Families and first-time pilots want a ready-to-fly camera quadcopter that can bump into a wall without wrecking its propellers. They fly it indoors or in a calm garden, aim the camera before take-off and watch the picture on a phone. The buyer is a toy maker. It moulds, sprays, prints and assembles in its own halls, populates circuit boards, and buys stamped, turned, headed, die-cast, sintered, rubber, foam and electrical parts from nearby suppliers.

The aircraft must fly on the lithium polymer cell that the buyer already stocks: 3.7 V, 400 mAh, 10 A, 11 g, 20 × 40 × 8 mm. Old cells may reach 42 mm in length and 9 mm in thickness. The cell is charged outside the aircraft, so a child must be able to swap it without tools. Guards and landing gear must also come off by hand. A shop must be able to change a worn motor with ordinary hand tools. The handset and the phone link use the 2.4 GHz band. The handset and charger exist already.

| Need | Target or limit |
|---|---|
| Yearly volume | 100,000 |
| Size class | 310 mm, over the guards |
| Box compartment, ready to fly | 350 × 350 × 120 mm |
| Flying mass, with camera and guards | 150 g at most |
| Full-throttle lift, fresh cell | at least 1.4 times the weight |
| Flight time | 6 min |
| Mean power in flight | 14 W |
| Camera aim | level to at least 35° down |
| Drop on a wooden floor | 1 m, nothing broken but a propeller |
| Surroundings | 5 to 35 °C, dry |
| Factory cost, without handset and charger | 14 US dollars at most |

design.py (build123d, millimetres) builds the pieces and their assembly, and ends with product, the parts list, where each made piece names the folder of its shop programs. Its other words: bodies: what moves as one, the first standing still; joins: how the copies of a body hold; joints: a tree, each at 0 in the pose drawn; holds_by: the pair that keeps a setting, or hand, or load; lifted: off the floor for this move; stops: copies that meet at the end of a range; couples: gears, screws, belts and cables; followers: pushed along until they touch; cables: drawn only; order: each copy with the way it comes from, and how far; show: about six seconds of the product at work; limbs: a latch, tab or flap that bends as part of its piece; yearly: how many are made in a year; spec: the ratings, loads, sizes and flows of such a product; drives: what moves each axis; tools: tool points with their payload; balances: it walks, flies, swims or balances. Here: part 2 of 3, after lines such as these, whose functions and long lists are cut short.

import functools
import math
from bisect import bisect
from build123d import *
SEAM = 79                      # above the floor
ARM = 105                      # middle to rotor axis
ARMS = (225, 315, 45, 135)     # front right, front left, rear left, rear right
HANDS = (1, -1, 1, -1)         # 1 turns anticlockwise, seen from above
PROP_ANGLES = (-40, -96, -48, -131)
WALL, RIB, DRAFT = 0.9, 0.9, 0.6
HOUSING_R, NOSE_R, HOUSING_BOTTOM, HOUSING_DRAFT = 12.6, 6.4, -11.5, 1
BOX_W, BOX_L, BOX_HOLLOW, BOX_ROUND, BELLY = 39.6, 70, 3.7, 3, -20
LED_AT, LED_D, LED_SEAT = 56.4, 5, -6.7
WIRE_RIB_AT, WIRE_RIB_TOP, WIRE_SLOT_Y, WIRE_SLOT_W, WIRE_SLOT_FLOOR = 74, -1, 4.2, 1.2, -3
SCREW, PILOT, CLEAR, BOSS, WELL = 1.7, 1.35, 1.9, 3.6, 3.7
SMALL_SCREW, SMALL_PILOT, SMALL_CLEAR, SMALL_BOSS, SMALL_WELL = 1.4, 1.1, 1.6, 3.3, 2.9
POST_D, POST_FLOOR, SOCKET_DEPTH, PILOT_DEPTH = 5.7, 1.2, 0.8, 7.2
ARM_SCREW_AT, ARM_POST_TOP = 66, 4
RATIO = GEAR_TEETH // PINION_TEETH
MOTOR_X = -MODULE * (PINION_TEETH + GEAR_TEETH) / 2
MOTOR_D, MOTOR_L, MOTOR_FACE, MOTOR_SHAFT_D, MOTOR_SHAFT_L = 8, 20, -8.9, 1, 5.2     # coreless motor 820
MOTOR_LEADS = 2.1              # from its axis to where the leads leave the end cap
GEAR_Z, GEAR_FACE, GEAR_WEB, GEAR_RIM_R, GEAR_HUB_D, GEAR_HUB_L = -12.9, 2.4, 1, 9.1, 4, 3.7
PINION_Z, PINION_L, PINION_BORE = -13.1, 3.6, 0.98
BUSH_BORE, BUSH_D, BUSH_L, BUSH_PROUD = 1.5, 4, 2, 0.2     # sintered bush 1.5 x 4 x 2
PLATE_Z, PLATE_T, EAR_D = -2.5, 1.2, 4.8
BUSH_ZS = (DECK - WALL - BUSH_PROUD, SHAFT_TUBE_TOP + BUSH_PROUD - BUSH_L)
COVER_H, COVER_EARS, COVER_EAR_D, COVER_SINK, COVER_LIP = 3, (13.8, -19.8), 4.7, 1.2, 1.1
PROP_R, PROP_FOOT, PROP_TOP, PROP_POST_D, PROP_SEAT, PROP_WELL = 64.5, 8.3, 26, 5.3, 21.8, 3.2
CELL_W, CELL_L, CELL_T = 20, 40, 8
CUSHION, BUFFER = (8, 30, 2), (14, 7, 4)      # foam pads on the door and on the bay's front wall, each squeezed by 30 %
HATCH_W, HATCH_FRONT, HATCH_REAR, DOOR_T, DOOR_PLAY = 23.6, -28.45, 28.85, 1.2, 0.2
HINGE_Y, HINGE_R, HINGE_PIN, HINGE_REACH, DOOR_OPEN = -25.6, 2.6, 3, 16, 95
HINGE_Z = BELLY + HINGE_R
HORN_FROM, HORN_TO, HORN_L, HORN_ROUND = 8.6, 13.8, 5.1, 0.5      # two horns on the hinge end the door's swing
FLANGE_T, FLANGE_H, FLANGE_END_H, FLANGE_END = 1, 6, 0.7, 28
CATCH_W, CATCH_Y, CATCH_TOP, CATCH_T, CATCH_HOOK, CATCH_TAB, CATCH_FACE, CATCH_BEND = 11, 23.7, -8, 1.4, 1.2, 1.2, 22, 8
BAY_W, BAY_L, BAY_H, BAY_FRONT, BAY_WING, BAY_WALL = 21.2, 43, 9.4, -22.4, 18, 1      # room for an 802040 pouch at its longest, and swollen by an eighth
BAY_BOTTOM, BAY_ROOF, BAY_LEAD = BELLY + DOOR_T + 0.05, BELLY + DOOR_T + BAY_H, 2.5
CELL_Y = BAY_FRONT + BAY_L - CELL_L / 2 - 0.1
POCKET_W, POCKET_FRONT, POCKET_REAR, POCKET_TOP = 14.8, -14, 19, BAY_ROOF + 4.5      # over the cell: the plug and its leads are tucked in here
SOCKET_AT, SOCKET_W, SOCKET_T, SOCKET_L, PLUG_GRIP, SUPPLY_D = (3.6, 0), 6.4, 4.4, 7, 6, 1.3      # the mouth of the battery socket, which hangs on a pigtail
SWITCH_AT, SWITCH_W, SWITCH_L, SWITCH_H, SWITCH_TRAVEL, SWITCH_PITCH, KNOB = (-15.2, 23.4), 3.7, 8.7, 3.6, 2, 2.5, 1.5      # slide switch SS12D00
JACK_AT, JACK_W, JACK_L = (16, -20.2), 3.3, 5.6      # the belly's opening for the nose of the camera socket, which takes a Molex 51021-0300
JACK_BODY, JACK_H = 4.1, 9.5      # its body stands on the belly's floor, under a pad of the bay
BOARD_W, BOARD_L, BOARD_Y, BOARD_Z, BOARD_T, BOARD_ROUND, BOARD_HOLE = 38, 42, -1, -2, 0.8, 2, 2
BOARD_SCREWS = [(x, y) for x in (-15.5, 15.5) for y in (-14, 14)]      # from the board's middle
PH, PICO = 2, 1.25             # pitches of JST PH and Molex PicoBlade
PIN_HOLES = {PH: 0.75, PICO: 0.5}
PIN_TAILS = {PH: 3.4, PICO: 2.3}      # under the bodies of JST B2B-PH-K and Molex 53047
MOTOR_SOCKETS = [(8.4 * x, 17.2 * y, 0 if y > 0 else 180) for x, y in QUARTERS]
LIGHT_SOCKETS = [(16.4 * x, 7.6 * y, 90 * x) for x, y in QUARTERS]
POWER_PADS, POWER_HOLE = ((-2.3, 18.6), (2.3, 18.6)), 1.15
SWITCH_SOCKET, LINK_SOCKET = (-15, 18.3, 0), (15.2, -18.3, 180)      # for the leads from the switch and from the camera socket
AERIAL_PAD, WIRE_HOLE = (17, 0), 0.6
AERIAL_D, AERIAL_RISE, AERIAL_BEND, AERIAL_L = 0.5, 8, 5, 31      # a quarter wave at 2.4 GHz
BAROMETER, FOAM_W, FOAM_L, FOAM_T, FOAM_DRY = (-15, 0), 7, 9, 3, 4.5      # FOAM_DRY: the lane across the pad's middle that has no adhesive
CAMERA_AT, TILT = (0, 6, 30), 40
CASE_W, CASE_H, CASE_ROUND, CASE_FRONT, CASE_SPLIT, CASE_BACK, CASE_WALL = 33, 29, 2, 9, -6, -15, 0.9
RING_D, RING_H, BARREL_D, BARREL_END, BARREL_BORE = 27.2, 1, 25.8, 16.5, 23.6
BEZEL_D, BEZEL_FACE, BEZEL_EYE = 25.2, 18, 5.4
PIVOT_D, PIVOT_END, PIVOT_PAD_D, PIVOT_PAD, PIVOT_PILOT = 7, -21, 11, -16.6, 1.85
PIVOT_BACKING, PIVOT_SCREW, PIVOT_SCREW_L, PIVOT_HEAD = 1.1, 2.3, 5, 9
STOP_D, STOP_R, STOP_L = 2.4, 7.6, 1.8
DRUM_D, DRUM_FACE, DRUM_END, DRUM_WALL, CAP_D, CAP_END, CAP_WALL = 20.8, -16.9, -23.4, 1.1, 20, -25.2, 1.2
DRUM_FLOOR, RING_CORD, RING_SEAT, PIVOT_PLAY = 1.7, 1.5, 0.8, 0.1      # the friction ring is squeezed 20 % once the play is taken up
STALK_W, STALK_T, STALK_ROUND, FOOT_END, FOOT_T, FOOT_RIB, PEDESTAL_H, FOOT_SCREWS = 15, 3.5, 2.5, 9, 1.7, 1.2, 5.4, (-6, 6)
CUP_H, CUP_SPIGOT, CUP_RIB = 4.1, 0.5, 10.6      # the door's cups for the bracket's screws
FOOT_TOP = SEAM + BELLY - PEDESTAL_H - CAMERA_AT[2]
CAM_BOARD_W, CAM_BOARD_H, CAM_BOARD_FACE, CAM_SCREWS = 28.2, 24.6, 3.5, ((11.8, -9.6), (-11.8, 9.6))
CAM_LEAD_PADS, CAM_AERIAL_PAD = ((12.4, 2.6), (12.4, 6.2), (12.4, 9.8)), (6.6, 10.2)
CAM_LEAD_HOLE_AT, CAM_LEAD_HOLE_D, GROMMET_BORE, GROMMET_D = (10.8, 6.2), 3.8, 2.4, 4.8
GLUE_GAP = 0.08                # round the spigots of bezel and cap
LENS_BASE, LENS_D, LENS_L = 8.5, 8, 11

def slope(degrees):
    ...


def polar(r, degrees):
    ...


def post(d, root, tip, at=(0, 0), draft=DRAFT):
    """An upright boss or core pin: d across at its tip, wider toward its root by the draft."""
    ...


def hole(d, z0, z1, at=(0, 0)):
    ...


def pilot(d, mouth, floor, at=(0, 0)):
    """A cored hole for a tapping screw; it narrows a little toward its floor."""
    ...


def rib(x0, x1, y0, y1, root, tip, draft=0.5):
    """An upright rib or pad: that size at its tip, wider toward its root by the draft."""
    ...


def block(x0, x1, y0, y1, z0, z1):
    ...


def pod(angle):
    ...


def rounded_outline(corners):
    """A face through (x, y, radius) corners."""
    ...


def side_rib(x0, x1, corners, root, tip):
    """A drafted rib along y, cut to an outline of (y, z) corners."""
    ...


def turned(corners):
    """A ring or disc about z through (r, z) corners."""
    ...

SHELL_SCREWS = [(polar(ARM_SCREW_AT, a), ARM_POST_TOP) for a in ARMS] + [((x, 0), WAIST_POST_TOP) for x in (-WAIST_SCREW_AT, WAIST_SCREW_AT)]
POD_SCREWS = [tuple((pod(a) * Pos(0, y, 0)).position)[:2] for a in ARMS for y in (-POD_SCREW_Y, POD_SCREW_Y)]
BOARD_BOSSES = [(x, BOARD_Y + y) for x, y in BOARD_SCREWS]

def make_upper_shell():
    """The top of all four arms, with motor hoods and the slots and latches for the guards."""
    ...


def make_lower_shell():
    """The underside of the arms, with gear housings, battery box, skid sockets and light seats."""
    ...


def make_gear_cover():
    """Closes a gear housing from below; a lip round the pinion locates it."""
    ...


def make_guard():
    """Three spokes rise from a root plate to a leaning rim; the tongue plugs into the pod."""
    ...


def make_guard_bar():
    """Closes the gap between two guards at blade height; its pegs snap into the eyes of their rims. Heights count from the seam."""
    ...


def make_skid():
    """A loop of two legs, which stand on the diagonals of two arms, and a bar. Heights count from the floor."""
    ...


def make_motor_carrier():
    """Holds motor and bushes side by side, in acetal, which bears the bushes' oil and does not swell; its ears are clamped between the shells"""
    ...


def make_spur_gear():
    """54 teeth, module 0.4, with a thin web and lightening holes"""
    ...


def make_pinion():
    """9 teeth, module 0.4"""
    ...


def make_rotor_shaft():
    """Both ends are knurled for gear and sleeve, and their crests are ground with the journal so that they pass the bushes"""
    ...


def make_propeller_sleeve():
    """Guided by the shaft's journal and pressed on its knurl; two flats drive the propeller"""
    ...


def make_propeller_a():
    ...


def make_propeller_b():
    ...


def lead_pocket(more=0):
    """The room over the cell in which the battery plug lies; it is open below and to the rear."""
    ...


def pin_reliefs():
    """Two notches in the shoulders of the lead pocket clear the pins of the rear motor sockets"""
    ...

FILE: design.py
def make_battery_bay():
    """Open below; ledges hold the cell by its edges, so that its middle may swell. It carries the board, and traps the door's pins, the switch and the camera socket"""
    top, x, rear, (sx, sy), (jx, jy) = BAY_ROOF + BAY_WALL, BAY_W / 2, HATCH_REAR - 0.4, SWITCH_AT, JACK_AT
    front, stop, over = BAY_FRONT - BAY_WALL, BAY_FRONT + BAY_L, BELLY + DOOR_T + 0.8
    side = [(front, BAY_ROOF - 1), (front + 2.5, over + FLANGE_H + 0.05), (stop + 2, over + FLANGE_H / 3), (rear - 0.2, BAY_ROOF - 2), (rear - 0.2, BAY_ROOF), (front, BAY_ROOF)]
    end_stop = [(stop - 0.2, BAY_ROOF), (stop - 0.2, BAY_BOTTOM + 1.4 * BAY_LEAD), (stop + 0.7, BAY_BOTTOM), (stop + 2, BAY_BOTTOM), (stop + 2, BAY_ROOF)]
    brace = [(HINGE_Y - 1, top), (BOARD_BOSSES[0][1], top), (BOARD_BOSSES[0][1], BOARD_Z - 2), (jy, BOARD_Z - 2.5), (HINGE_Y - 1, top + 1.5)]
    with BuildPart() as p:
        with BuildSketch(Plane.XY.offset(BAY_ROOF)):
            with Locations((0, (HINGE_Y - 1.6 + BOARD_BOSSES[-1][1] + 2.6) / 2)):
                RectangleRounded(2 * BAY_WING + 0.4, BOARD_BOSSES[-1][1] + 2.6 - HINGE_Y + 1.6, 2)
            with Locations((0, (front + rear) / 2)):
                Rectangle(BAY_W + 2 * BAY_WALL + 0.4, rear - front)
            with Locations((sx - 1.4, rear)):
                Rectangle(SWITCH_W + 2, rear - BOARD_BOSSES[-1][1], align=(Align.MIN, Align.MAX))
            with Locations((sx - 1.2, sy)):      # the leads of switch and camera socket slip into notches from the side
                RectangleRounded(4.8, 2 * SWITCH_PITCH + 1.2, 1, mode=Mode.SUBTRACT)
            with Locations((jx + 2.3, jy)):
                RectangleRounded(6, 2 * PICO + 1.2, 0.5, mode=Mode.SUBTRACT)
            with Locations((0, (BAY_FRONT + POCKET_FRONT - BAY_WALL) / 2)):
                RectangleRounded(BAY_W - 4, 4.5, 2, mode=Mode.SUBTRACT)
            with Locations((0, POCKET_REAR)):
                Rectangle(CATCH_W + 1, 20, align=(Align.CENTER, Align.MIN), mode=Mode.SUBTRACT)
            with Locations(*[(s * (BAY_WING + 0.2), BOARD_Y) for s in (-1, 1)]):
                RectangleRounded(2 * (BAY_WING - x - BAY_WALL - 0.2), 22, 3, mode=Mode.SUBTRACT)
        extrude(amount=BAY_WALL)
        add(rib(-POCKET_W / 2 - BAY_WALL, POCKET_W / 2 + BAY_WALL, POCKET_FRONT - BAY_WALL, POCKET_REAR - 0.2, top, POCKET_TOP + BAY_WALL, 1))
        add(lead_pocket(), mode=Mode.SUBTRACT)
        add(pin_reliefs(), mode=Mode.SUBTRACT)
        with BuildSketch(Plane.XY.offset(POCKET_TOP)):      # two slots guide the pigtail, so that it bends clear of its solder; two windows save weight
            with Locations(*[(px, py + BOARD_Y + 2) for px, py in POWER_PADS]):
                SlotCenterToCenter(4, SUPPLY_D + 0.2, rotation=90)
            with Locations((0, POCKET_FRONT + 5), (0, SOCKET_AT[1] + PLUG_GRIP + 3)):
                RectangleRounded(POCKET_W - 2, 8, 2)
        extrude(amount=BAY_WALL, mode=Mode.SUBTRACT)
        add([side_rib(s * x, s * (x + BAY_WALL), side, BAY_ROOF, BAY_BOTTOM) for s in (-1, 1)])
        add([rib(0.9 - HORN_FROM, HORN_FROM - 0.9, front, BAY_FRONT, BAY_ROOF, BAY_BOTTOM), block(-x - 0.3, x + 0.3, front, BAY_FRONT, BAY_ROOF, BAY_ROOF - 1)])
        for s in (-1, 1):      # the cell's end stops, with a lead-in
            add(rib(*sorted((s * (x - 3.8), s * (x - 0.8))), stop, stop + 1.7, BAY_ROOF, BAY_BOTTOM) & side_rib(s * (x - 4), s * x, end_stop, BAY_ROOF, BAY_BOTTOM))
            add(rib(*sorted((s * (x - 1.5), s * (x + 0.5))), stop + 0.1, stop + 1.1, BAY_ROOF, over + FLANGE_H / 2))
        add([rib(*sorted((s * (HORN_TO + 0.4), s * (HINGE_REACH + 0.2))), HINGE_Y - 1.3, HINGE_Y + 1.9, BAY_ROOF, HINGE_Z + HINGE_PIN / 2 + DOOR_PLAY) for s in (-1, 1)])
        add([side_rib(s * (jx - 2), s * (jx - 2 + RIB), brace, top, BOARD_Z) for s in (-1, 1)])
        add([rib(sx - 1, -x - BAY_WALL + 0.2, y - 0.5, y + 0.5, BAY_ROOF, BELLY + WALL + SWITCH_H + 0.05) for y in (sy - SWITCH_L / 2 + 0.6, sy + SWITCH_L / 2 - 0.6)])
        jack_top = BELLY + JACK_H + 0.05      # pads that take the push of the camera's plug
        add([rib(jx - 2, jx - 0.8, jy - JACK_L / 2 + 0.2, jy + JACK_L / 2, BAY_ROOF, jack_top)] + [rib(jx - 1.5, jx + 1.5, y - 0.5, y + 0.5, BAY_ROOF, jack_top) for y in (jy - 2.4, jy + 2.4)])
        add([post(BOSS + 0.4, top, BOARD_Z, at) for at in BOARD_BOSSES])
        add([post(CLEAR, BOARD_Z, BAY_ROOF, at) for at in BOARD_BOSSES], mode=Mode.SUBTRACT)
    return p.part


def catch_outline():
    """The door's spring catch, in y and z: up, over and down again to a hook and a thumb tab. The hook's face lies within 6 degrees of the arc on which it swings, so it locks."""
    edge, top, floor, bow = HATCH_REAR, BELLY + DOOR_T, BELLY + WALL, HATCH_REAR - 0.6
    inner, round_ = CATCH_Y + CATCH_T, 0.6
    return [(CATCH_Y, BELLY, 0), (inner, BELLY, 0), (inner + 0.15, CATCH_TOP - CATCH_T, round_), (bow - CATCH_T, CATCH_TOP - CATCH_T, round_), (edge - CATCH_T, BELLY - CATCH_TAB, 0), (edge - 0.05, BELLY - CATCH_TAB, 0), (edge, floor, 0),
            (edge + CATCH_HOOK, floor + CATCH_HOOK * slope(CATCH_FACE), 0), (edge + CATCH_HOOK, floor + 0.9, 0), (edge - 0.3, floor + 3.8, 0), (bow, CATCH_TOP, CATCH_T + round_), (CATCH_Y + 0.15, CATCH_TOP, CATCH_T + round_), (CATCH_Y, top, 0)]


def door_wells(more=0):
    """The bracket's screws go in from the door's inner face; their heads lie clear of the cell."""
    return [post(WELL + 2 * more, BELLY + DOOR_T, BELLY - CUP_H + CUP_SPIGOT + POST_FLOOR - more, (x, CAMERA_AT[1])) for x in FOOT_SCREWS]


def make_battery_door():
    """A shallow tray, hinged at the front, with two cups for the camera's bracket under it"""
    x, edge, y, top, r = HATCH_W / 2 - DOOR_PLAY, HATCH_REAR - DOOR_PLAY, CAMERA_AT[1], BELLY + DOOR_T, HINGE_PIN / 2
    flange = [(HINGE_Y, top), (FLANGE_END, top), (FLANGE_END, top + FLANGE_END_H), (HINGE_Y + 3 * r, top + FLANGE_H), (HINGE_Y + r, top + FLANGE_H), (HINGE_Y - HORN_L + 1.5, HINGE_Z + r), (HINGE_Y - HORN_L + 1.5, HINGE_Z)]
    with BuildSketch() as horn:
        add(rounded_outline([(0, r, 0), (-HORN_L, r, HORN_ROUND), (-HORN_L, 0, 0), (-r / 2, 0.1 - r, 0), (0, 0.1 - r, 0)]))
        Circle(r)
    with BuildPart() as p:
        with BuildSketch(Plane.XY.offset(BELLY)):
            with Locations((0, HINGE_Y)):
                Rectangle(2 * x, edge - HINGE_Y, align=(Align.CENTER, Align.MIN))
            with Locations((0, CATCH_Y + 0.4)):
                Rectangle(CATCH_W + 2.4, 10, align=(Align.CENTER, Align.MIN), mode=Mode.SUBTRACT)
        extrude(amount=DOOR_T)
        with BuildSketch(Plane.YZ):
            with Locations((HINGE_Y, HINGE_Z)):
                Circle(HINGE_R)
                Rectangle(5, 5, align=(Align.MAX, Align.MAX), mode=Mode.INTERSECT)
                Rectangle(r - 0.5, HINGE_R, align=(Align.MIN, Align.MAX))
        extrude(amount=x, both=True)
        with BuildSketch(*[Plane.YZ.offset(s * (HORN_FROM + HORN_TO) / 2) for s in (-1, 1)]):
            with Locations((HINGE_Y, HINGE_Z)):
                add(horn.sketch)
        extrude(amount=(HORN_TO - HORN_FROM) / 2, both=True)
        add([block(s * HORN_FROM, s * (x - 0.3), HINGE_Y, HINGE_Y + r, top, HINGE_Z) for s in (-1, 1)])
        add([side_rib(s * (x - 0.05 - FLANGE_T), s * (x - 0.05), flange, top, top + FLANGE_H) for s in (-1, 1)])
        with Locations(*[Plane.YZ.offset(s * (HORN_TO + HINGE_REACH) / 2) for s in (-1, 1)]):
            with Locations((HINGE_Y, HINGE_Z)):
                Cylinder(r, HINGE_REACH - HORN_TO)
        extrude(Plane.YZ * rounded_outline(catch_outline()), amount=CATCH_W / 2, both=True)
        for at in FOOT_SCREWS:
            add([post(POST_D, BELLY, BELLY - CUP_H, (at, y)), rib(at - 0.5, at + 0.5, y - CUP_RIB / 2, y + CUP_RIB / 2, BELLY, BELLY - CUP_H)])
            add([hole(CLEAR, BELLY - CUP_H, top, (at, y)), hole(BOSS + 0.2, BELLY - CUP_H, BELLY - CUP_H + CUP_SPIGOT, (at, y))], mode=Mode.SUBTRACT)
        add(door_wells(), mode=Mode.SUBTRACT)
    return p.part


def foam_pad(width, length, thickness):
    with BuildPart() as p:
        with BuildSketch():
            RectangleRounded(width, length, 1)
        extrude(amount=thickness)
    return p.part


def make_cell_cushion():
    """It presses the cell against the bay's ledges, and gives way to one that is thicker or has swollen"""
    return foam_pad(*CUSHION)


def make_cell_buffer():
    """It presses the cell against the bay's end stops, and gives way to one that is 2 longer"""
    return foam_pad(*BUFFER)


def pin_places(place, pitch, count):
    x, y, angle = place
    return [tuple(Vector(x, y) + Vector(polar((k - (count - 1) / 2) * pitch, angle)))[:2] for k in range(count)]


def make_flight_board():
    """The bare board"""
    sockets = [(s, PH, 2) for s in MOTOR_SOCKETS] + [(s, PICO, 2) for s in (*LIGHT_SOCKETS, SWITCH_SOCKET)] + [(LINK_SOCKET, PICO, 3)]
    with BuildPart() as p:
        with BuildSketch():
            RectangleRounded(BOARD_W, BOARD_L, BOARD_ROUND)
            for places, d in [(BOARD_SCREWS, BOARD_HOLE), (POWER_PADS, POWER_HOLE), ([AERIAL_PAD], WIRE_HOLE), *[(pin_places(*s), PIN_HOLES[s[1]]) for s in sockets]]:
                with Locations(*places):
                    Circle(d / 2, mode=Mode.SUBTRACT)
        extrude(amount=BOARD_T)
    return p.part


def make_barometer_foam():
    """Keeps the rotors' wash off the barometer. It sticks by its two ends; the sensor sinks into the dry lane between them and breathes through it"""
    return foam_pad(FOAM_W, FOAM_L, FOAM_T)


# ---------------------------------------------------------------- camera
def case(inset, end):
    """One half of the camera's body, from the split to its end; with inset, the room inside."""
    way = 1 if end > CASE_SPLIT else -1
    with BuildPart() as p:
        with BuildSketch(Plane.XY.offset(CASE_SPLIT)):
            RectangleRounded(CASE_W - 2 * inset, CASE_H - 2 * inset, CASE_ROUND + 0.6 - inset)
        extrude(amount=abs(end - CASE_SPLIT) - inset, dir=(0, 0, way), taper=1)
        if way < 0 or not inset:
            fillet(p.edges().group_by(Axis.Z)[-1 if way > 0 else 0], 0.5 if way > 0 else 2.2 - inset)
    return p.part


def along_x(solid):
    """Lays a feature that was drawn about z along the tilt axis: its z becomes x, its x points to the rear."""
    return Rot(0, 90, 0) * solid


def make_camera_front():
    """Body and lens barrel, with the trunnion and its stop peg on one side."""
    wall = -CASE_W / 2 + CASE_WALL - 0.3
    with BuildPart() as p:
        add(case(0, CASE_FRONT))
        add(post(RING_D - 0.6, CASE_FRONT, CASE_FRONT + RING_H, draft=15))
        add(post(BARREL_D, CASE_FRONT, BARREL_END, draft=1))
        add(turned([(BARREL_D / 2 - 0.12, BARREL_END), (BARREL_D / 2 - 0.12, BARREL_END - 1.6), (BARREL_D, BARREL_END - 1.6), (BARREL_D, BARREL_END)]), mode=Mode.SUBTRACT)
        add([along_x(f) for f in (hole(PIVOT_PAD_D, wall, PIVOT_PAD), post(PIVOT_D - 0.15, PIVOT_PAD, PIVOT_END), post(STOP_D, wall, PIVOT_PAD - STOP_L, (0, -STOP_R)))])
        add(case(CASE_WALL, CASE_FRONT), mode=Mode.SUBTRACT)
        add(rib(wall - 0.1, wall + 0.2 + PIVOT_BACKING, -PIVOT_PAD_D / 2, PIVOT_PAD_D / 2, CASE_FRONT - CASE_WALL, CASE_SPLIT + 1.4))      # backs the trunnion
        add([post(SMALL_BOSS, CASE_FRONT - CASE_WALL, CAM_BOARD_FACE, at) for at in CAM_SCREWS])
        add([post(BARREL_BORE, CASE_FRONT - 2, BARREL_END - 2.6, draft=1.2), hole(BARREL_BORE, BARREL_END - 2.6, BARREL_END), along_x(pilot(PIVOT_PILOT, PIVOT_END, PIVOT_END + PIVOT_SCREW_L + 0.5)),
             *[pilot(SMALL_PILOT, CAM_BOARD_FACE, CASE_FRONT - CASE_WALL, at) for at in CAM_SCREWS]], mode=Mode.SUBTRACT)
    return p.part


def camera_wells(more=0):
    return [post(SMALL_WELL + 0.2 + 2 * more, CASE_BACK - 1, CAM_BOARD_FACE - BOARD_T - WALL + more, at) for at in CAM_SCREWS]


def make_camera_back():
    """Its two posts press the board onto the front's bosses"""
    with BuildPart() as room:
        add(case(CASE_WALL, CASE_BACK))
        add([post(SMALL_WELL + 2, CASE_BACK, CAM_BOARD_FACE - BOARD_T, at) for at in CAM_SCREWS], mode=Mode.SUBTRACT)
        for s in (-1, 1):
            add([rib(-RIB / 2, RIB / 2, *sorted((s * (CASE_H / 2 - CASE_WALL - 1.6), s * CASE_H)), CASE_BACK, CASE_SPLIT + 1),
                 rib(*sorted((s * (CASE_W / 2 - CASE_WALL - 1.6), s * CASE_W)), s * 5 - RIB / 2, s * 5 + RIB / 2, CASE_BACK, CASE_SPLIT + 1)], mode=Mode.SUBTRACT)
    with BuildPart() as p:
        add(case(0, CASE_BACK))
        add(room.part, mode=Mode.SUBTRACT)
        add([post(SMALL_WELL + 2, CASE_SPLIT, CAM_BOARD_FACE - BOARD_T, at) for at in CAM_SCREWS])
        for s in (-1, 1):
            add([block(-RIB / 2, RIB / 2, s * (CASE_H / 2 - CASE_WALL - 1.6), s * (CASE_H / 2 - CASE_WALL - 0.12), CASE_SPLIT, CASE_SPLIT + 1.2),
                 block(s * (CASE_W / 2 - CASE_WALL - 1.6), s * (CASE_W / 2 - CASE_WALL - 0.12), s * 5 - RIB / 2, s * 5 + RIB / 2, CASE_SPLIT, CASE_SPLIT + 1.2)])
        add(camera_wells() + [hole(SMALL_CLEAR, 0, CAM_BOARD_FACE, at) for at in CAM_SCREWS] + [hole(CAM_LEAD_HOLE_D, CASE_BACK - 1, CASE_BACK + 2, CAM_LEAD_HOLE_AT)], mode=Mode.SUBTRACT)
        with BuildSketch(Plane.XY.offset(CASE_BACK)):
            with GridLocations(1, 3, 1, 4):
                SlotOverall(14, 1.3)
        extrude(amount=CASE_WALL, mode=Mode.SUBTRACT)
    return p.part


def make_lens_bezel():
    """A dished black ring with steps round the lens, glued into the barrel."""
    r, eye, spigot, z = BEZEL_D / 2, BEZEL_EYE / 2, BARREL_BORE / 2 - GLUE_GAP, BEZEL_FACE
    face = [(r, BARREL_END), (r, z - 0.4), (r - 0.4, z), (11.2, z), (11, z - 0.5), (10, z - 0.6), (9.8, z - 1), (7, z - 2.2), (6.7, z - 1.5), (5.7, z - 1.5), (5.3, z - 2.3), (4.1, z - 2.5), (3.9, z - 2.9), (eye, z - 3.2)]
    back = [(eye, z - 4.2), (4.4, z - 4.1), (7.2, z - 3.3), (spigot - 1.1, z - 1.8), (spigot - 1, BARREL_END - 2.8), (spigot - 0.3, BARREL_END - 2.8), (spigot, BARREL_END - 2.3), (spigot, BARREL_END)]
    with BuildPart() as p:
        with BuildSketch(Plane.XZ):
            Polygon(*(face + back)[::-1], align=None)
        revolve(axis=Axis.Z)
    return p.part


def make_camera_bracket():
    """The side drum in which the camera tilts, on a stalk with a channel for a foot, which is screwed to the door."""
    floor, seat, top, under = DRUM_FACE - DRUM_FLOOR, FOOT_TOP + PEDESTAL_H - CUP_H, FOOT_TOP + PEDESTAL_H - DOOR_PLAY, FOOT_TOP - FOOT_T - 0.3
    with BuildPart() as p:
        add(along_x(post(DRUM_D - 0.2, DRUM_FACE, DRUM_END, draft=1)))
        add(along_x(rib(-STALK_W / 2, STALK_W / 2, 0, top - 0.1, DRUM_FACE, DRUM_FACE - STALK_T, 1)))      # stalk and foot
        fillet(p.edges().filter_by(Axis.Z).group_by(Axis.Y)[-2].sort_by(Axis.X)[0], 3)
        with BuildSketch(Plane.YZ.offset(DRUM_FACE)):
            with Locations((FOOT_TOP, 0)):
                Rectangle(FOOT_TOP - under, STALK_W, align=(Align.MAX, Align.CENTER))
        with BuildSketch(Plane.YZ.offset(FOOT_END)):
            with Locations((FOOT_TOP, 0)):
                Rectangle(FOOT_T, STALK_W - 0.6, align=(Align.MAX, Align.CENTER))
        loft(ruled=True)
        fillet(p.edges().filter_by(Axis.Z).sort_by_distance((DRUM_FACE, under, 0))[0], STALK_ROUND)
        with Locations(Plane((0, 0, 0), x_dir=(1, 0, 0), z_dir=(0, 1, 0))):      # the channel's flanges, which lie under the door
            add([rib(DRUM_FACE - 0.5, FOOT_END - 1, *sorted((s * (STALK_W / 2 - 0.4), s * (STALK_W / 2 - 0.4 - FOOT_RIB))), FOOT_TOP, top - 0.1) for s in (-1, 1)])
        bore, r = DRUM_D / 2 - DRUM_WALL, PIVOT_D / 2 + 0.1
        add(along_x(turned([(bore, DRUM_END - 1), (bore, DRUM_END + 2), (bore - 0.1, floor), (r + 1.4, floor), (r + 1.3, PIVOT_END + PIVOT_PLAY), (r, PIVOT_END + PIVOT_PLAY), (r, DRUM_FACE - RING_SEAT),
                            (r + RING_CORD + 0.2, DRUM_FACE - RING_SEAT), (r + RING_CORD + 0.4, DRUM_FACE), (0, DRUM_FACE), (0, DRUM_END - 1)])), mode=Mode.SUBTRACT)
        with BuildSketch(Plane((DRUM_FACE, 0, 0), x_dir=(0, 0, 1), z_dir=(-1, 0, 0))):      # the slot that ends the tilt
            SlotArc(Edge.make_three_point_arc(*[polar(STOP_R, -90 - TILT * k / 2) for k in range(3)]), STOP_D + 0.2)
        extrude(amount=DRUM_FACE - floor, mode=Mode.SUBTRACT)
        with Locations(*[Plane((x, 0, 0), x_dir=(1, 0, 0), z_dir=(0, 1, 0)) for x in FOOT_SCREWS]):      # bosses for the screws from the door
            add([post(BOSS, FOOT_TOP, seat + CUP_SPIGOT), rib(-RIB / 2, RIB / 2, 1 - STALK_W / 2, STALK_W / 2 - 1, FOOT_TOP, seat)])
            add(hole(PILOT, seat + 1, FOOT_TOP - FOOT_T - 1), mode=Mode.SUBTRACT)
    return p.part


def make_bracket_cap():
    """Glued into the drum, over the pivot screw. Drawn about z, which becomes the tilt axis."""
    r, spigot = CAP_D / 2, DRUM_D / 2 - DRUM_WALL - GLUE_GAP
    with BuildPart() as p:
        with BuildSketch(Plane.XZ):
            add(rounded_outline([(0, CAP_END, 0), (r, CAP_END, 0.7), (r, DRUM_END, 0), (spigot, DRUM_END, 0), (spigot, DRUM_END + 1.5, 0), (spigot - 0.3, DRUM_END + 2, 0),
                                 (spigot - 1, DRUM_END + 2, 0), (spigot - 1.1, CAP_END + CAP_WALL, 0.3), (0, CAP_END + CAP_WALL, 0)]))
        revolve(axis=Axis.Z)
    return p.part


def make_camera_board():
    """The bare board; its parts face the rear"""
    with BuildPart() as p:
        with BuildSketch():
            RectangleRounded(CAM_BOARD_W, CAM_BOARD_H, BOARD_ROUND)
            for places, d in ((CAM_SCREWS, SMALL_CLEAR), ([*CAM_LEAD_PADS, CAM_AERIAL_PAD], WIRE_HOLE)):
                with Locations(*[(-x, y) for x, y in places]):
                    Circle(d / 2, mode=Mode.SUBTRACT)
        extrude(amount=BOARD_T)
    return p.part


# ---------------------------------------------------------------- bought parts, to their catalogue sizes
def make_screw(d, length, head, height):
    with BuildPart() as p:
        add(turned([(0, -length), (0.15, -length), (d / 2, 0.8 * d - length), (d / 2, 0), (head / 2, 0), (head / 2, 0.58 * height), (0.35 * head, height), (0, height)]))
        with Locations((0, 0, height)):
            for a in (0, 90):
                Box(d, d / 4, height, rotation=(0, 0, a), mode=Mode.SUBTRACT)
    return p.part


def make_pivot_screw():
    with BuildPart() as p:
        add(make_screw(PIVOT_SCREW, PIVOT_SCREW_L, 4.2, 1.8))
        Cylinder(PIVOT_HEAD / 2, 0.5, align=(Align.CENTER, Align.CENTER, Align.MIN))
    return p.part


def make_motor_can():
    """Coreless motor 820; the shaft leaves at z = 0, downward."""
    with BuildPart() as p:
        Cylinder(MOTOR_D / 2, MOTOR_L, align=(Align.CENTER, Align.CENTER, Align.MIN))
        chamfer(p.edges().sort_by(Axis.Z)[0], 0.3)
        add(hole(MOTOR_SHAFT_D + 0.04, 0, MOTOR_L - 3.9), mode=Mode.SUBTRACT)
        add(block(-MOTOR_D, -MOTOR_LEADS, -MOTOR_D, MOTOR_D, MOTOR_L - 2.8, MOTOR_L), mode=Mode.SUBTRACT)
    return p.part


def make_motor_rotor():
    with BuildPart() as p:
        add(hole(MOTOR_SHAFT_D, -MOTOR_SHAFT_L, MOTOR_L - 4))
        chamfer(p.edges().sort_by(Axis.Z)[0], 0.1)
    return p.part


def make_bush():
    with BuildPart() as p:
        Cylinder(BUSH_D / 2, BUSH_L, align=(Align.CENTER, Align.CENTER, Align.MIN))
        chamfer(p.edges().filter_by(GeomType.CIRCLE), 0.15)
        Hole(BUSH_BORE / 2)
    return p.part


def make_led():
    with BuildPart() as p:
        add(hole(LED_D + 0.8, 0, 1))
        add(hole(LED_D, 1, 8.6))
        fillet(p.edges().sort_by(Axis.Z)[-1], 2.4)
        add([block(x - 0.25, x + 0.25, -0.25, 0.25, -4, 0) for x in (-1.25, 1.25)])
    return p.part


def make_aerial():
    with BuildPart() as p:
        with BuildLine(Plane.XZ):
            Line((0, -BOARD_T - 0.4), (0, AERIAL_RISE))
            bend = CenterArc((-AERIAL_BEND, AERIAL_RISE), AERIAL_BEND, 0, 90)
            PolarLine(bend @ 1, AERIAL_L - AERIAL_RISE - bend.length, 180)
        with BuildSketch(Plane.XY.offset(-BOARD_T - 0.4)):
            Circle(AERIAL_D / 2)
        sweep()
    return p.part


def make_grommet():
    bore, waist, lip = GROMMET_BORE / 2, CAM_LEAD_HOLE_D / 2, GROMMET_D / 2
    with BuildPart() as p:
        add(turned([(bore, -0.9), (lip - 0.3, -0.9), (lip, -0.6), (lip, 0), (waist, 0), (waist, CASE_WALL), (lip, CASE_WALL), (lip, CASE_WALL + 0.3), (waist, CASE_WALL + 0.9), (bore, CASE_WALL + 0.9)]))
    return p.part


def make_o_ring():
    with BuildPart() as p:
        Torus((PIVOT_D + RING_CORD) / 2, RING_CORD / 2)
    return p.part


# pitch: body length beyond the pins, body from and to across them, height, pin, plug height
HEADERS = {PH: (3.9, -2.8, 1.7, 6, 0.5, 6.8), PICO: (3, -1.15, 2.05, 4.2, 0.32, 4)}


def make_socket(pitch, count):
    more, y0, y1, height, pin, _ = HEADERS[pitch]
    x = (pitch * (count - 1) + more) / 2
    with BuildPart() as p:
        add(block(-x, x, y0, y1, 0, height))
        add([block(-x + 0.5, x - 0.5, y0 + 0.5, y1 - 0.5, 1.4, height), block(-0.5, 0.5, y1 - 1, y1, 2, height)], mode=Mode.SUBTRACT)
        add([hole(pin, -PIN_TAILS[pitch], 0, at) for at in pin_places((0, 0, 0), pitch, count)])
    return p.part


def make_plug(pitch, count):
    """Drawn where it sits in its socket; a rib keys it."""
    more, y0, y1, height, _, tall = HEADERS[pitch]
    x = (pitch * (count - 1) + more) / 2
    with BuildPart() as p:
        add([block(-x + 0.49, x - 0.49, y0 + 0.49, y1 - 0.49, 1.4, 1.4 + tall), block(-0.4, 0.4, y1 - 1, y1, 2.2, height), block(-x, x, y0 + 0.49, y1 - 0.49, height + 0.3, 1.4 + tall)])
    return p.part


def make_camera_socket():
    """A crimped in-line housing, drawn like the headers with its mouth up; its body is wider than its nose."""
    more, y0, y1, height, _, _ = HEADERS[PICO]
    x, y = PICO + more / 2, (y0 + y1) / 2
    with BuildPart() as p:
        add([block(-x, x, y0, y1, 0, height), block(-x, x, y - JACK_BODY / 2, y + JACK_BODY / 2, height - JACK_H, height - WALL)])
        add([block(-x + 0.5, x - 0.5, y0 + 0.5, y1 - 0.5, 1.4, height), block(-0.5, 0.5, y1 - 1, y1, height - WALL, height), block(-0.5, 0.5, y1 - 1, y1 + 0.05, 2, height - WALL)], mode=Mode.SUBTRACT)
    return p.part


def make_battery_socket():
    """A crimped in-line housing; its mouth is at z = 0."""
    with BuildPart() as p:
        add(block(-SOCKET_W / 2, SOCKET_W / 2, -SOCKET_T / 2, SOCKET_T / 2, 0, SOCKET_L))
        add([block(-SOCKET_W / 2 + 0.7, SOCKET_W / 2 - 0.7, -SOCKET_T / 2 + 0.8, SOCKET_T / 2 - 0.8, 0, SOCKET_L - 2), block(-0.5, 0.5, 0, SOCKET_T / 2 - 0.4, 0, SOCKET_L - 2)], mode=Mode.SUBTRACT)
    return p.part


def make_battery_plug():
    """A keyed nose, and a grip as large as the socket."""
    with BuildPart() as p:
        add([block(-SOCKET_W / 2 + 0.69, SOCKET_W / 2 - 0.69, -SOCKET_T / 2 + 0.79, SOCKET_T / 2 - 0.79, 0, SOCKET_L - 2), block(-0.4, 0.4, 0, SOCKET_T / 2 - 0.5, 0, SOCKET_L - 2.5),
             block(-SOCKET_W / 2, SOCKET_W / 2, -SOCKET_T / 2, SOCKET_T / 2, -PLUG_GRIP, 0)])
    return p.part


def make_cell():
    with BuildPart() as p:
        Box(CELL_W, CELL_L, CELL_T, align=(Align.CENTER, Align.CENTER, Align.MIN))
        fillet(p.edges().filter_by(Axis.Y), 2)
    return p.part


def make_switch():
    with BuildPart() as p:
        Box(SWITCH_W, SWITCH_L, SWITCH_H, align=(Align.CENTER, Align.CENTER, Align.MIN))
        slot = (KNOB + SWITCH_TRAVEL) / 2
        add([block(-KNOB / 2 - 0.1, KNOB / 2 + 0.1, -slot, slot, 0, 0.5), block(-1.45, 1.45, -slot - 1.6, slot + 1.6, 0.5, 2.6)], mode=Mode.SUBTRACT)
        add([block(-0.3, 0.3, y - 0.15, y + 0.15, SWITCH_H, SWITCH_H + 2.5) for y in (-SWITCH_PITCH, 0, SWITCH_PITCH)])
    return p.part


def make_switch_knob():
    with BuildPart() as p:
        add([block(-KNOB / 2, KNOB / 2, -KNOB / 2, KNOB / 2, -3, 0.55), block(-1.4, 1.4, -KNOB / 2 - 1.5, KNOB / 2 + 1.5, 0.55, 2.55)])
    return p.part


def make_lens_module():
    with BuildPart() as p:
        Box(LENS_BASE, LENS_BASE, 3, align=(Align.CENTER, Align.CENTER, Align.MIN))
        add([hole(LENS_D, 3, LENS_L - 0.9), hole(BEZEL_EYE - 0.3, LENS_L - 0.9, LENS_L)])
        with Locations((0, 0, LENS_L - 3.4)):
            Sphere(3.8, arc_size1=62, align=None)
    return p.part


# ---------------------------------------------------------------- places
AIRFRAME = Pos(0, 0, SEAM)
PODS = [AIRFRAME * pod(a) for a in ARMS]
ROTORS = [Pos(at.position) * Rot(0, 0, a) for at, a in zip(PODS, PROP_ANGLES)]
BOARD_PLACE = AIRFRAME * Pos(0, BOARD_Y, BOARD_Z)
CAMERA = Pos(CAMERA_AT) * Rot(90, 0, 0)
UPWARD = Rot(180, 0, 0)        # a screw that goes in from below
JACK = AIRFRAME * Pos(*JACK_AT, BELLY + HEADERS[PICO][3]) * Rot(0, 0, 90) * UPWARD * Pos(0, -sum(HEADERS[PICO][1:3]) / 2, 0)      # the camera socket, its mouth flush with the belly
COUPLING = AIRFRAME * Pos(*SOCKET_AT, BAY_ROOF + SOCKET_T / 2) * Rot(90, 0, 0)      # battery socket and plug, lying on the cell
COVER_SEAT = HOUSING_BOTTOM - COVER_H + COVER_SINK


def on_board(place):
    return BOARD_PLACE * Pos(place[0], place[1], BOARD_T) * Rot(0, 0, place[2])

if __name__ == "__main__":
    cover, carrier, guard, bar, skid, bush, led = make_gear_cover(), make_motor_carrier(), make_guard(), make_guard_bar(), make_skid(), make_bush(), make_led()
    gear, pinion, shaft, sleeve, prop_a, prop_b = make_spur_gear(), make_pinion(), make_rotor_shaft(), make_propeller_sleeve(), make_propeller_a(), make_propeller_b()
    can, rotor = make_motor_can(), make_motor_rotor()
    shell_screw, board_screw, foot_screw = (make_screw(SCREW, length, 3.2, 1.4) for length in (6, 12, 5))
    small_screw, aerial = make_screw(SMALL_SCREW, 5, 2.7, 1.15), make_aerial()
    motor_socket, motor_plug, light_socket, light_plug = make_socket(PH, 2), make_plug(PH, 2), make_socket(PICO, 2), make_plug(PICO, 2)
    camera_plug = make_plug(PICO, 3)
    assembly = Compound(children=[
        AIRFRAME * make_lower_shell(),  # Lower shell-1
        AIRFRAME * make_upper_shell(),  # Upper shell-1
        *[at * cover for at in PODS],  # Gear cover
        *[at * guard for at in PODS],  # Guard
        *[AIRFRAME * Rot(0, 0, a) * bar for a in (270, 0, 90, 180)],  # Guard bar
        *[Rot(0, 0, a) * skid for a in (0, 180)],  # Skid
        *[at * carrier for at in PODS],  # Motor carrier
        *[at * Pos(0, 0, z) * bush for at in PODS for z in BUSH_ZS],  # Bush
        *[at * Pos(MOTOR_X, 0, MOTOR_FACE) * can for at in PODS[0::2]],  # Motor A can
        *[at * Pos(MOTOR_X, 0, MOTOR_FACE) * rotor for at in PODS[0::2]],  # Motor A rotor
        *[at * Pos(MOTOR_X, 0, MOTOR_FACE) * can for at in PODS[1::2]],  # Motor B can
        *[at * Pos(MOTOR_X, 0, MOTOR_FACE) * rotor for at in PODS[1::2]],  # Motor B rotor
        *[at * Pos(MOTOR_X, 0, PINION_Z) * Rot(0, 0, 180) * pinion for at in PODS],  # Pinion
        *[at * Pos(0, 0, GEAR_Z) * gear for at in PODS],  # Spur gear
        *[at * Pos(0, 0, GEAR_Z) * shaft for at in PODS],  # Rotor shaft
        *[at * sleeve for at in ROTORS],  # Propeller sleeve
        *[at * prop_a for at in ROTORS[0::2]],  # Propeller A
        *[at * prop_b for at in ROTORS[1::2]],  # Propeller B
        *[at * Pos(0, 0, PROP_SEAT) * small_screw for at in ROTORS],  # Propeller screw
        *[at * Pos(x, 0, COVER_SEAT) * UPWARD * small_screw for at in PODS for x in COVER_EARS],  # Cover screw
        *[AIRFRAME * Pos(*at, top - POST_FLOOR) * UPWARD * shell_screw for at, top in SHELL_SCREWS + [(at, PLATE_Z) for at in POD_SCREWS]],  # Shell screw
        *[AIRFRAME * Rot(0, 0, a) * Pos(LED_AT, 0, LED_SEAT + 1) * Rot(180, 0, 90) * led for a in ARMS],  # Arm light
        AIRFRAME * make_battery_bay(),  # Battery bay-1
        AIRFRAME * make_battery_door(),  # Battery door-1
        AIRFRAME * Pos(0, CELL_Y, BELLY + DOOR_T) * make_cell_cushion(),  # Cell cushion-1
        AIRFRAME * Pos(0, BAY_FRONT, BAY_ROOF - CELL_T / 2 - 1) * Rot(-90, 0, 0) * make_cell_buffer(),  # Cell buffer-1
        AIRFRAME * Pos(0, CELL_Y, BAY_ROOF - CELL_T) * make_cell(),  # Cell-1
        COUPLING * make_battery_socket(),  # Battery socket-1
        COUPLING * make_battery_plug(),  # Battery plug-1
        AIRFRAME * Pos(*SWITCH_AT, BELLY + WALL) * make_switch(),  # Power switch-1
        AIRFRAME * Pos(*SWITCH_AT, BELLY + WALL) * Pos(0, -SWITCH_TRAVEL / 2, 0) * make_switch_knob(),  # Switch knob-1
        BOARD_PLACE * make_flight_board(),  # Flight board-1
        on_board((*BAROMETER, 0)) * make_barometer_foam(),  # Barometer foam-1
        *[on_board((*at, 0)) * board_screw for at in BOARD_SCREWS],  # Board screw
        *[on_board(at) * motor_socket for at in MOTOR_SOCKETS],  # Motor socket
        *[on_board(at) * motor_plug for at in MOTOR_SOCKETS],  # Motor plug
        *[on_board(at) * light_socket for at in LIGHT_SOCKETS],  # Light socket
        *[on_board(at) * light_plug for at in LIGHT_SOCKETS],  # Light plug
        on_board(SWITCH_SOCKET) * light_socket,  # Switch socket-1
        on_board(SWITCH_SOCKET) * light_plug,  # Switch plug-1
        on_board(LINK_SOCKET) * make_socket(PICO, 3),  # Link socket-1
        on_board(LINK_SOCKET) * camera_plug,  # Link plug-1
        JACK * make_camera_socket(),  # Camera socket-1
        JACK * camera_plug,  # Camera plug-1
        on_board((*AERIAL_PAD, 0)) * aerial,  # Aerial-1
        CAMERA * make_camera_bracket(),  # Camera bracket-1
        CAMERA * Rot(0, 90, 0) * make_bracket_cap(),  # Bracket cap-1
        *[AIRFRAME * Pos(x, CAMERA_AT[1], BELLY - CUP_H + CUP_SPIGOT + POST_FLOOR) * foot_screw for x in FOOT_SCREWS],  # Bracket screw
        CAMERA * make_camera_front(),  # Camera front-1
        CAMERA * make_camera_back(),  # Camera back-1
        CAMERA * make_lens_bezel(),  # Lens bezel-1
        CAMERA * Pos(0, 0, CAM_BOARD_FACE) * Rot(0, 180, 0) * make_camera_board(),  # Camera board-1
        CAMERA * Pos(0, 0, CAM_BOARD_FACE) * make_lens_module(),  # Lens module-1
        *[CAMERA * Pos(*at, CAM_BOARD_FACE - BOARD_T - WALL) * UPWARD * small_screw for at in CAM_SCREWS],  # Camera screw
        CAMERA * Pos(*CAM_AERIAL_PAD, CAM_BOARD_FACE - BOARD_T) * Rot(0, 0, 90) * UPWARD * aerial,  # Aerial-2
        CAMERA * Pos(*CAM_LEAD_HOLE_AT, CASE_BACK) * make_grommet(),  # Lead grommet-1
        CAMERA * Pos((PIVOT_PAD + DRUM_FACE - RING_SEAT) / 2, 0, 0) * Rot(0, 90, 0) * make_o_ring(),  # Friction ring-1
        CAMERA * Pos(PIVOT_END, 0, 0) * Rot(0, -90, 0) * make_pivot_screw(),  # Pivot screw-1
    ])


# ---------------------------------------------------------------- cables
UP, DOWN = [0, 0, 1], [0, 0, -1]


def spot(place, x=0, y=0, z=0):
    return [round(v, 3) for v in (place * Pos(x, y, z)).position]


def way(place, point, direction, body="frame"):
    return [body, spot(place, *point), [round(v, 3) for v in (Vector(spot(place, *direction)) - place.position).normalized()]]


def into_plug(k, socket, pitch, side, height):
    """The last two points of a lead that comes in along arm k and drops into its plug."""
    arm, board = AIRFRAME * Rot(0, 0, ARMS[k]), on_board(socket)
    pins = sorted((Vector(spot(board, x, 0, 1.4 + HEADERS[pitch][5])) for x in (-pitch / 2, pitch / 2)), key=lambda p: (arm.inverse() * Pos(p)).position.Y)
    pin = pins[side > 0]
    inward = Vector(pin.X, pin.Y, 0) - Vector(polar(36, ARMS[k]))
    over = pin + Vector(0, 0, height) - inward.normalized() * height
    return [way(Location(), over, inward), way(Location(), pin, DOWN)]


def motor_lead(k, side, colour):
    arm, x, top = AIRFRAME * Rot(0, 0, ARMS[k]), ARM + MOTOR_X, MOTOR_FACE + MOTOR_L - 0.4
    gap, y = MOTOR_D / 2 + 0.6, side * 0.45
    return {"d": 0.8, "finish": f"{colour} plastic", "through": [
        way(arm, (x - MOTOR_LEADS, y, top), (-1, 0, 0)), way(arm, (x - gap, y, top - 2.5), DOWN), way(arm, (x - gap, y, 7.3), DOWN), way(arm, (x - gap - 2, y, 4.4), (-1, 0, -0.45)),
        way(arm, (WIRE_RIB_AT + 1, side * WIRE_SLOT_Y, -1.8), (-1, 0, -0.1)), way(arm, (ARM_SCREW_AT, side * 4.4, -1), (-1, 0, 0.2)), way(arm, (52, side * 4, 3), (-1, -0.1 * side, 0.3)),
        way(arm, (38, side, 8.5), (-1, 0, 0.3)), *into_plug(k, MOTOR_SOCKETS[k], PH, side, 4)]}


def light_lead(k, side, colour):
    arm, top = AIRFRAME * Rot(0, 0, ARMS[k]), LED_SEAT + 5
    return {"d": 0.6, "finish": f"{colour} plastic", "through": [
        way(arm, (LED_AT, side * 1.25, top), UP), way(arm, (LED_AT - 3, side * 1.25, top + 3), (-1, 0, 0.1)), way(arm, (38, side * 0.6, 4), (-1, 0, 0.15)), *into_plug(k, LIGHT_SOCKETS[k], PICO, side, 3)]}


def lead(d, finish, *points):
    return {"d": d, "finish": finish, "through": [way(AIRFRAME, *q) for q in points]}


def in_airframe(place, x=0, y=0, z=0):
    return Vector(spot(place, x, y, z)) - AIRFRAME.position


def supply_lead(k, colour):
    """The pigtail: from under the board down into the pocket, forward along its side and round to the socket. Drawn out, it lets the socket hang 25 clear of the belly."""
    (px, py), end = POWER_PADS[k], in_airframe(COUPLING, (k - 0.5) * PH, 0, SOCKET_L)
    x, y, z = 1.5 - POCKET_W / 2, py + BOARD_Y, BAY_ROOF + 0.8 + 1.5 * k
    r = (end.X - x) / 2
    return lead(SUPPLY_D, f"{colour} silicone", ((px, y, BOARD_Z), DOWN), ((px, y, POCKET_TOP + 0.3), DOWN), ((px - 1.5, y - 4.5, z), (-0.5, -1, 0)), ((x, 1, z), (0, -1, 0)), ((x, end.Y, z), (0, -1, 0)),
                ((x + r, end.Y - r, (z + end.Z) / 2), (1, 0, 0)), (end, (0, 1, 0)))


def cell_lead(k, colour):
    """Up the cell's end, between the stops, and over its back to the plug."""
    plug, end, r = in_airframe(COUPLING, (k - 0.5) * PH, 0, -PLUG_GRIP), CELL_Y + CELL_L / 2, 4
    x, z = plug.X, BAY_ROOF + 3
    return lead(SUPPLY_D, f"{colour} silicone", ((x, end, z - r - 4), (0, 0.6, 1)), ((x, end + 1, z - r), UP), ((x, end + 1 - r, z), (0, -1, 0)), (plug, (0, -1, 0)))


def plug_pin(socket, k, count):
    return in_airframe(on_board(socket), (k - (count - 1) / 2) * PICO, 0, 1.4 + HEADERS[PICO][5])


def switch_lead(k):
    """From a pin of the switch up through its notch, behind the board, and over into its plug."""
    (x, y), pin = (SWITCH_AT[0], SWITCH_AT[1] + k * SWITCH_PITCH), plug_pin(SWITCH_SOCKET, k, 2)
    r = (y - pin.Y) / 2
    return lead(0.7, "orange plastic", ((x, y, BELLY + WALL + SWITCH_H + 2.5), UP), ((x, y, BOARD_Z), UP), ((pin.X, y, pin.Z), UP), ((pin.X, y - r, pin.Z + r), (0, -1, 0)), (pin, DOWN))


def jack_pin(k, z):
    return in_airframe(JACK, (k - 1) * PICO, sum(HEADERS[PICO][1:3]) / 2, z)


def jack_lead(k, colour):
    """From the camera socket up through its notch, round the board's edge, and over into its plug."""
    start, pin, x = jack_pin(k, HEADERS[PICO][3] - JACK_H), plug_pin(LINK_SOCKET, k, 3), BOARD_W / 2 + 2
    r = (x - pin.X) / 2
    return lead(0.7, f"{colour} plastic", (start, UP), ((start.X, start.Y, BAY_ROOF + BAY_WALL), UP), ((x, start.Y, BOARD_Z), UP), ((x, start.Y, pin.Z), UP), ((x - r, (start.Y + pin.Y) / 2, pin.Z + r), (-1, 0, 0)), (pin, DOWN))


def camera_lead(k):
    e, (hx, hy), x = 0.8 * (k - 1), CAM_LEAD_HOLE_AT, JACK_AT[0]
    return {"d": 0.7, "finish": "black plastic", "through": [
        way(CAMERA, (*CAM_LEAD_PADS[k], CAM_BOARD_FACE - BOARD_T), DOWN, "camera"), way(CAMERA, (hx + e, hy, CASE_BACK + 2), DOWN, "camera"), way(CAMERA, (hx + e, hy, CASE_BACK - 1), DOWN, "camera"),
        way(CAMERA, (hx + 2 + e, 15, CASE_BACK - 8), (0, 1, 0), "camera"), way(CAMERA, (x + e, 24, 0), UP, "door"), way(CAMERA, (x + e, 23, 19), UP, "door"),
        way(AIRFRAME, jack_pin(k, 1.4 + HEADERS[PICO][5]), UP)]}


MOTOR_COLOURS = {1: ("red", "blue"), -1: ("white", "black")}


# ---------------------------------------------------------------- the product
def each(name, count=4):
    return [f"{name}-{k + 1}" for k in range(count)]


def made(name, material, finish):
    return {name: {"folder": name.lower().replace(" ", "_"), "material": material, "finish": finish}}


def bought(name, finish, material, grams):
    return {"bought": name, "finish": finish, "material": material, "grams": grams}


def put(copies, direction=None, travel=30):
    return {"put": [copies] if isinstance(copies, str) else copies, **({"from": list(direction), "travel": travel} if direction else {})}


CORNERS = ("front right", "front left", "rear left", "rear right")
CANS, ARMATURES, PROPS = ([name.format("AB"[k % 2]) + f"-{k // 2 + 1}" for k in range(4)] for name in ("Motor {} can", "Motor {} rotor", "Propeller {}"))
BOARD_SOCKETS, BOARD_PLUGS = ([c for name, count in (("Motor", 4), ("Light", 4), ("Switch", 1), ("Link", 1)) for c in each(f"{name} {half}", count)] for half in ("socket", "plug"))
MOTOR = "coreless brushed motor 820, 8 x 20 mm, 3.7 V 7 W, 50000 rpm, 0.45 ohm, knurled shaft, "      # its hand is named as seen on the shaft's end, which points down
SWITCH = "slide switch SS12D00, SPDT 0.5 A 50 V DC, with detent and two leads"
BLACK, MATT, SILVER, FOAM = "#1c1c1e plastic", "#343436 plastic", "#d2d2d2 paint", "dark grey foam"
BACK, FORWARD = [0, 1, 0], [0, -1, 0]
CATCH_ROOT = CATCH_Y + 2.2      # the top of the catch's bow

product = {
    "name": "Camera quadcopter with propeller guards",
    "yearly": 100000,
    "pieces": {
        **made("Upper shell", "ABS", BLACK), **made("Lower shell", "ABS", BLACK), **made("Gear cover", "ABS", BLACK),
        **made("Guard", "PP", MATT), **made("Guard bar", "PP", MATT), **made("Skid", "PP", MATT), **made("Propeller A", "PP", MATT), **made("Propeller B", "PP", MATT),
        **made("Motor carrier", "acetal (POM)", BLACK), **made("Pinion", "PA6", "white plastic"), **made("Spur gear", "acetal (POM)", "white plastic"),
        **made("Rotor shaft", "steel C45", "steel"), **made("Propeller sleeve", "acetal (POM)", BLACK),
        **made("Battery bay", "ABS", BLACK), **made("Battery door", "ABS", BLACK), **made("Cell cushion", "foam", FOAM), **made("Cell buffer", "foam", FOAM),
        **made("Flight board", "FR4", "red plastic"), **made("Camera board", "FR4", "green plastic"), **made("Barometer foam", "foam", FOAM),
        **made("Camera front", "ABS", SILVER), **made("Camera back", "ABS", SILVER), **made("Camera bracket", "ABS", SILVER), **made("Bracket cap", "ABS", SILVER), **made("Lens bezel", "ABS", BLACK),
        "Motor A can": bought(MOTOR + "anticlockwise", "nickel steel", "steel", 4.55), "Motor A rotor": bought(MOTOR + "anticlockwise", "steel", "steel", 0.15),
        "Motor B can": bought(MOTOR + "clockwise", "nickel steel", "steel", 4.55), "Motor B rotor": bought(MOTOR + "clockwise", "steel", "steel", 0.15),
        "Bush": bought("oiled sintered bronze bush 1.5 x 4 x 2", "bronze", "sintered bronze", 0.14),
        "Cell": bought("lithium polymer cell 3.7 V 400 mAh 25C, 8 x 20 x 40 over its protection board with on-board thermistor", "aluminium", "lithium polymer", 11),
        "Battery plug": bought("polarised two-pin battery plug, 2.0 mm pitch, 9 A", "white plastic", "PA6", 0.3),
        "Battery socket": bought("polarised two-pin in-line battery socket, 2.0 mm pitch, 9 A, insulated, on a 45 mm pigtail", "white plastic", "PA6", 0.25),
        "Power switch": bought(SWITCH, "nickel steel", "steel", 0.3), "Switch knob": bought(SWITCH, "black plastic", "PA6", 0.05),
        "Arm light": {"bought": "LED 5", "finish": "clear", "grams": 0.25},
        "Motor socket": bought("JST PH header B2B-PH-K, 2 A", "white plastic", "PA6", 0.12), "Motor plug": bought("JST PH plug PHR-2, 2 A", "white plastic", "PA6", 0.12),
        **{f"{n} socket": bought("Molex PicoBlade header 53047-0210, 1 A", "white plastic", "PA6", 0.05) for n in ("Light", "Switch")},
        **{f"{n} plug": bought("Molex PicoBlade plug 51021-0200, 1 A", "white plastic", "PA6", 0.04) for n in ("Light", "Switch")},
        **{f"{n} plug": bought("Molex PicoBlade plug 51021-0300, 1 A", "white plastic", "PA6", 0.05) for n in ("Link", "Camera")},
        "Link socket": bought("Molex PicoBlade header 53047-0310, 1 A", "white plastic", "PA6", 0.06),
        "Camera socket": bought("three-way in-line socket, 1.25 mm pitch, 1 A, with a shoulder and crimped leads", "white plastic", "PA6", 0.15),
        "Lens module": bought("OV2640 2 MP camera module with wide-angle lens and 24-way flex", "black plastic", "PC", 1),
        "Aerial": bought("quarter-wave wire aerial for 2.4 GHz, 0.5 x 31", "copper", "copper", 0.05),
        "Lead grommet": bought("rubber cable grommet, bore 2.4, for a 3.8 hole in a 0.8 to 1 mm wall", "black rubber", "rubber", 0.04),
        "Friction ring": {"bought": "ORING 7x1.5", "finish": "black rubber", "material": "rubber NBR"},
        "Shell screw": {"bought": "TAPPING 1.7x6"}, "Board screw": {"bought": "TAPPING 1.7x12"}, "Bracket screw": {"bought": "TAPPING 1.7x5"},
        # Flats carry a propeller's torque. Its screw only holds it down and, like the others, locks in the thread that it forms.
        "Cover screw": {"bought": "TAPPING 1.4x5"}, "Camera screw": {"bought": "TAPPING 1.4x5"}, "Propeller screw": {"bought": "TAPPING 1.4x5", "finish": "blackened steel"},
        "Pivot screw": {**bought("washer-head tapping screw PWA 2.3 x 5, head 9", "zinc steel", "steel", 0.45), "threads": [{"male": True, "d": PIVOT_SCREW, "pitch": -0.8, "from": [0, 0, 0], "to": [0, 0, -PIVOT_SCREW_L]}]},
    },
    "bodies": {
        "frame": ["Lower shell-1"],
        **{f"{c} rotor": [PROPS[k], *(f"{n}-{k + 1}" for n in ("Propeller sleeve", "Propeller screw", "Rotor shaft", "Spur gear"))] for k, c in enumerate(CORNERS)},
        **{f"{c} armature": [ARMATURES[k], f"Pinion-{k + 1}"] for k, c in enumerate(CORNERS)},
        "door": ["Battery door-1", "Cell cushion-1", "Camera bracket-1", "Bracket cap-1", *each("Bracket screw", 2)],
        "camera": ["Camera front-1", "Camera back-1", "Lens bezel-1", "Camera board-1", "Lens module-1", "Aerial-2", "Lead grommet-1", "Friction ring-1", "Pivot screw-1", *each("Camera screw", 2)],
        "knob": ["Switch knob-1"],
    },
    "joins": [
        *[[f"Bush-{k + 1}", f"Motor carrier-{k // 2 + 1}", "press"] for k in range(8)],
        *[j for k in range(4) for j in (
            [CANS[k], f"Motor carrier-{k + 1}", "press"], [ARMATURES[k], f"Pinion-{k + 1}", "press"],
            [f"Rotor shaft-{k + 1}", f"Spur gear-{k + 1}", "press"], [f"Rotor shaft-{k + 1}", f"Propeller sleeve-{k + 1}", "press"],
            [f"Guard bar-{k + 1}", f"Guard-{k + 1}", "snap"], [f"Guard bar-{k + 1}", f"Guard-{(k + 1) % 4 + 1}", "snap"],
            [f"Guard-{k + 1}", "Upper shell-1", "snap"], [f"Arm light-{k + 1}", "Lower shell-1", "glue"])],
        *[[skid, "Lower shell-1", "snap"] for skid in each("Skid", 2)],
        *[j for socket, plug in zip(BOARD_SOCKETS, BOARD_PLUGS) for j in ([socket, "Flight board-1", "solder"], [plug, socket, "press"])],
        ["Battery plug-1", "Battery socket-1", "press"], ["Camera plug-1", "Camera socket-1", "press"],
        ["Barometer foam-1", "Flight board-1", "glue"],      # by the lanes of adhesive at its two ends
        ["Cell cushion-1", "Battery door-1", "glue"], ["Cell buffer-1", "Battery bay-1", "glue"],      # self-adhesive
        ["Lens module-1", "Camera board-1", "glue"], ["Lens bezel-1", "Camera front-1", "glue"], ["Bracket cap-1", "Camera bracket-1", "glue"],
        ["Aerial-1", "Flight board-1", "solder"], ["Aerial-2", "Camera board-1", "solder"], ["Lead grommet-1", "Camera back-1", "snap"],
    ],
    "joints": [
        *[{"name": f"{c} rotor", "type": "hinge", "on": "frame", "moves": f"{c} rotor", "at": spot(PODS[k]), "axis": [0, 0, HANDS[k]]} for k, c in enumerate(CORNERS)],
        *[{"name": f"{c} motor", "type": "hinge", "on": "frame", "moves": f"{c} armature", "at": spot(PODS[k], MOTOR_X), "axis": [0, 0, HANDS[k]]} for k, c in enumerate(CORNERS)],
        {"name": "door", "type": "hinge", "on": "frame", "moves": "door", "at": spot(AIRFRAME, 0, HINGE_Y, HINGE_Z), "axis": [-1, 0, 0], "range": [0, DOOR_OPEN],
         "holds_by": ["catch", "Lower shell-1"], "lifted": True},
        {"name": "camera tilt", "type": "hinge", "on": "door", "moves": "camera", "at": list(CAMERA_AT), "axis": [1, 0, 0], "range": [0, TILT], "holds_by": ["Friction ring-1", "Camera bracket-1"]},
        {"name": "switch", "type": "slide", "on": "frame", "moves": "knob", "at": spot(AIRFRAME, *SWITCH_AT, BELLY), "axis": BACK, "range": [0, SWITCH_TRAVEL], "holds_by": ["Switch knob-1", "Power switch-1"]},
    ],
    "limbs": [{"name": "catch", "of": "Battery door-1", "box": [[-CATCH_W / 2 - 0.3, CATCH_ROOT, BELLY - 2], [CATCH_W / 2 + 0.3, HATCH_REAR + 2, CATCH_TOP + 0.5]],
               "at": spot(AIRFRAME, 0, CATCH_ROOT, CATCH_TOP - CATCH_T / 2), "axis": [-1, 0, 0], "range": [0, CATCH_BEND]}],
    "followers": [{"joint": "catch", "between": ["catch", "Lower shell-1"], "toward": -1}],
    "stops": [
        {"joint": "door", "at": 0, "between": ["Battery door-1", "Battery bay-1"]}, {"joint": "door", "at": DOOR_OPEN, "between": ["Battery door-1", "Lower shell-1"]},
        *[{"joint": "camera tilt", "at": at, "between": ["Camera front-1", "Camera bracket-1"]} for at in (0, TILT)],
        *[{"joint": "switch", "at": at, "between": ["Switch knob-1", "Power switch-1"]} for at in (0, SWITCH_TRAVEL)],
    ],
    "couples": [{"follows": f"{c} motor", "drive": f"{c} rotor", "ratio": -RATIO, "between": [f"Pinion-{k + 1}", f"Spur gear-{k + 1}"]} for k, c in enumerate(CORNERS)],
    # The motor (0.45 ohm) gives 0.7 mN m an ampere above 0.15 A, through 6:1 at 90 %: rated at 1.35 A, peak at the 2 A to which the controller limits it.
    # The blades lift 0.52 N each at 5,500 rpm for 6.8 mN m; hovering takes 0.34 N, 4,400 rpm and 1.3 A.
    # With 0.08 ohm in cell, plug and main switch and 0.1 ohm in each motor's branch, full throttle gives 5,500 rpm and 1.5 times the weight on a full cell,
    # 5,050 rpm and 1.3 times at 3.7 V (hovering at 80 % throttle), and 1.2 times at 3.5 V, where the lights call for a landing.
    "drives": [{"joint": f"{c} rotor", "by": [CANS[k], ARMATURES[k]], "rated": 0.0045, "peak": 0.0068, "speed": 5500 * 6, "brake": False} for k, c in enumerate(CORNERS)],
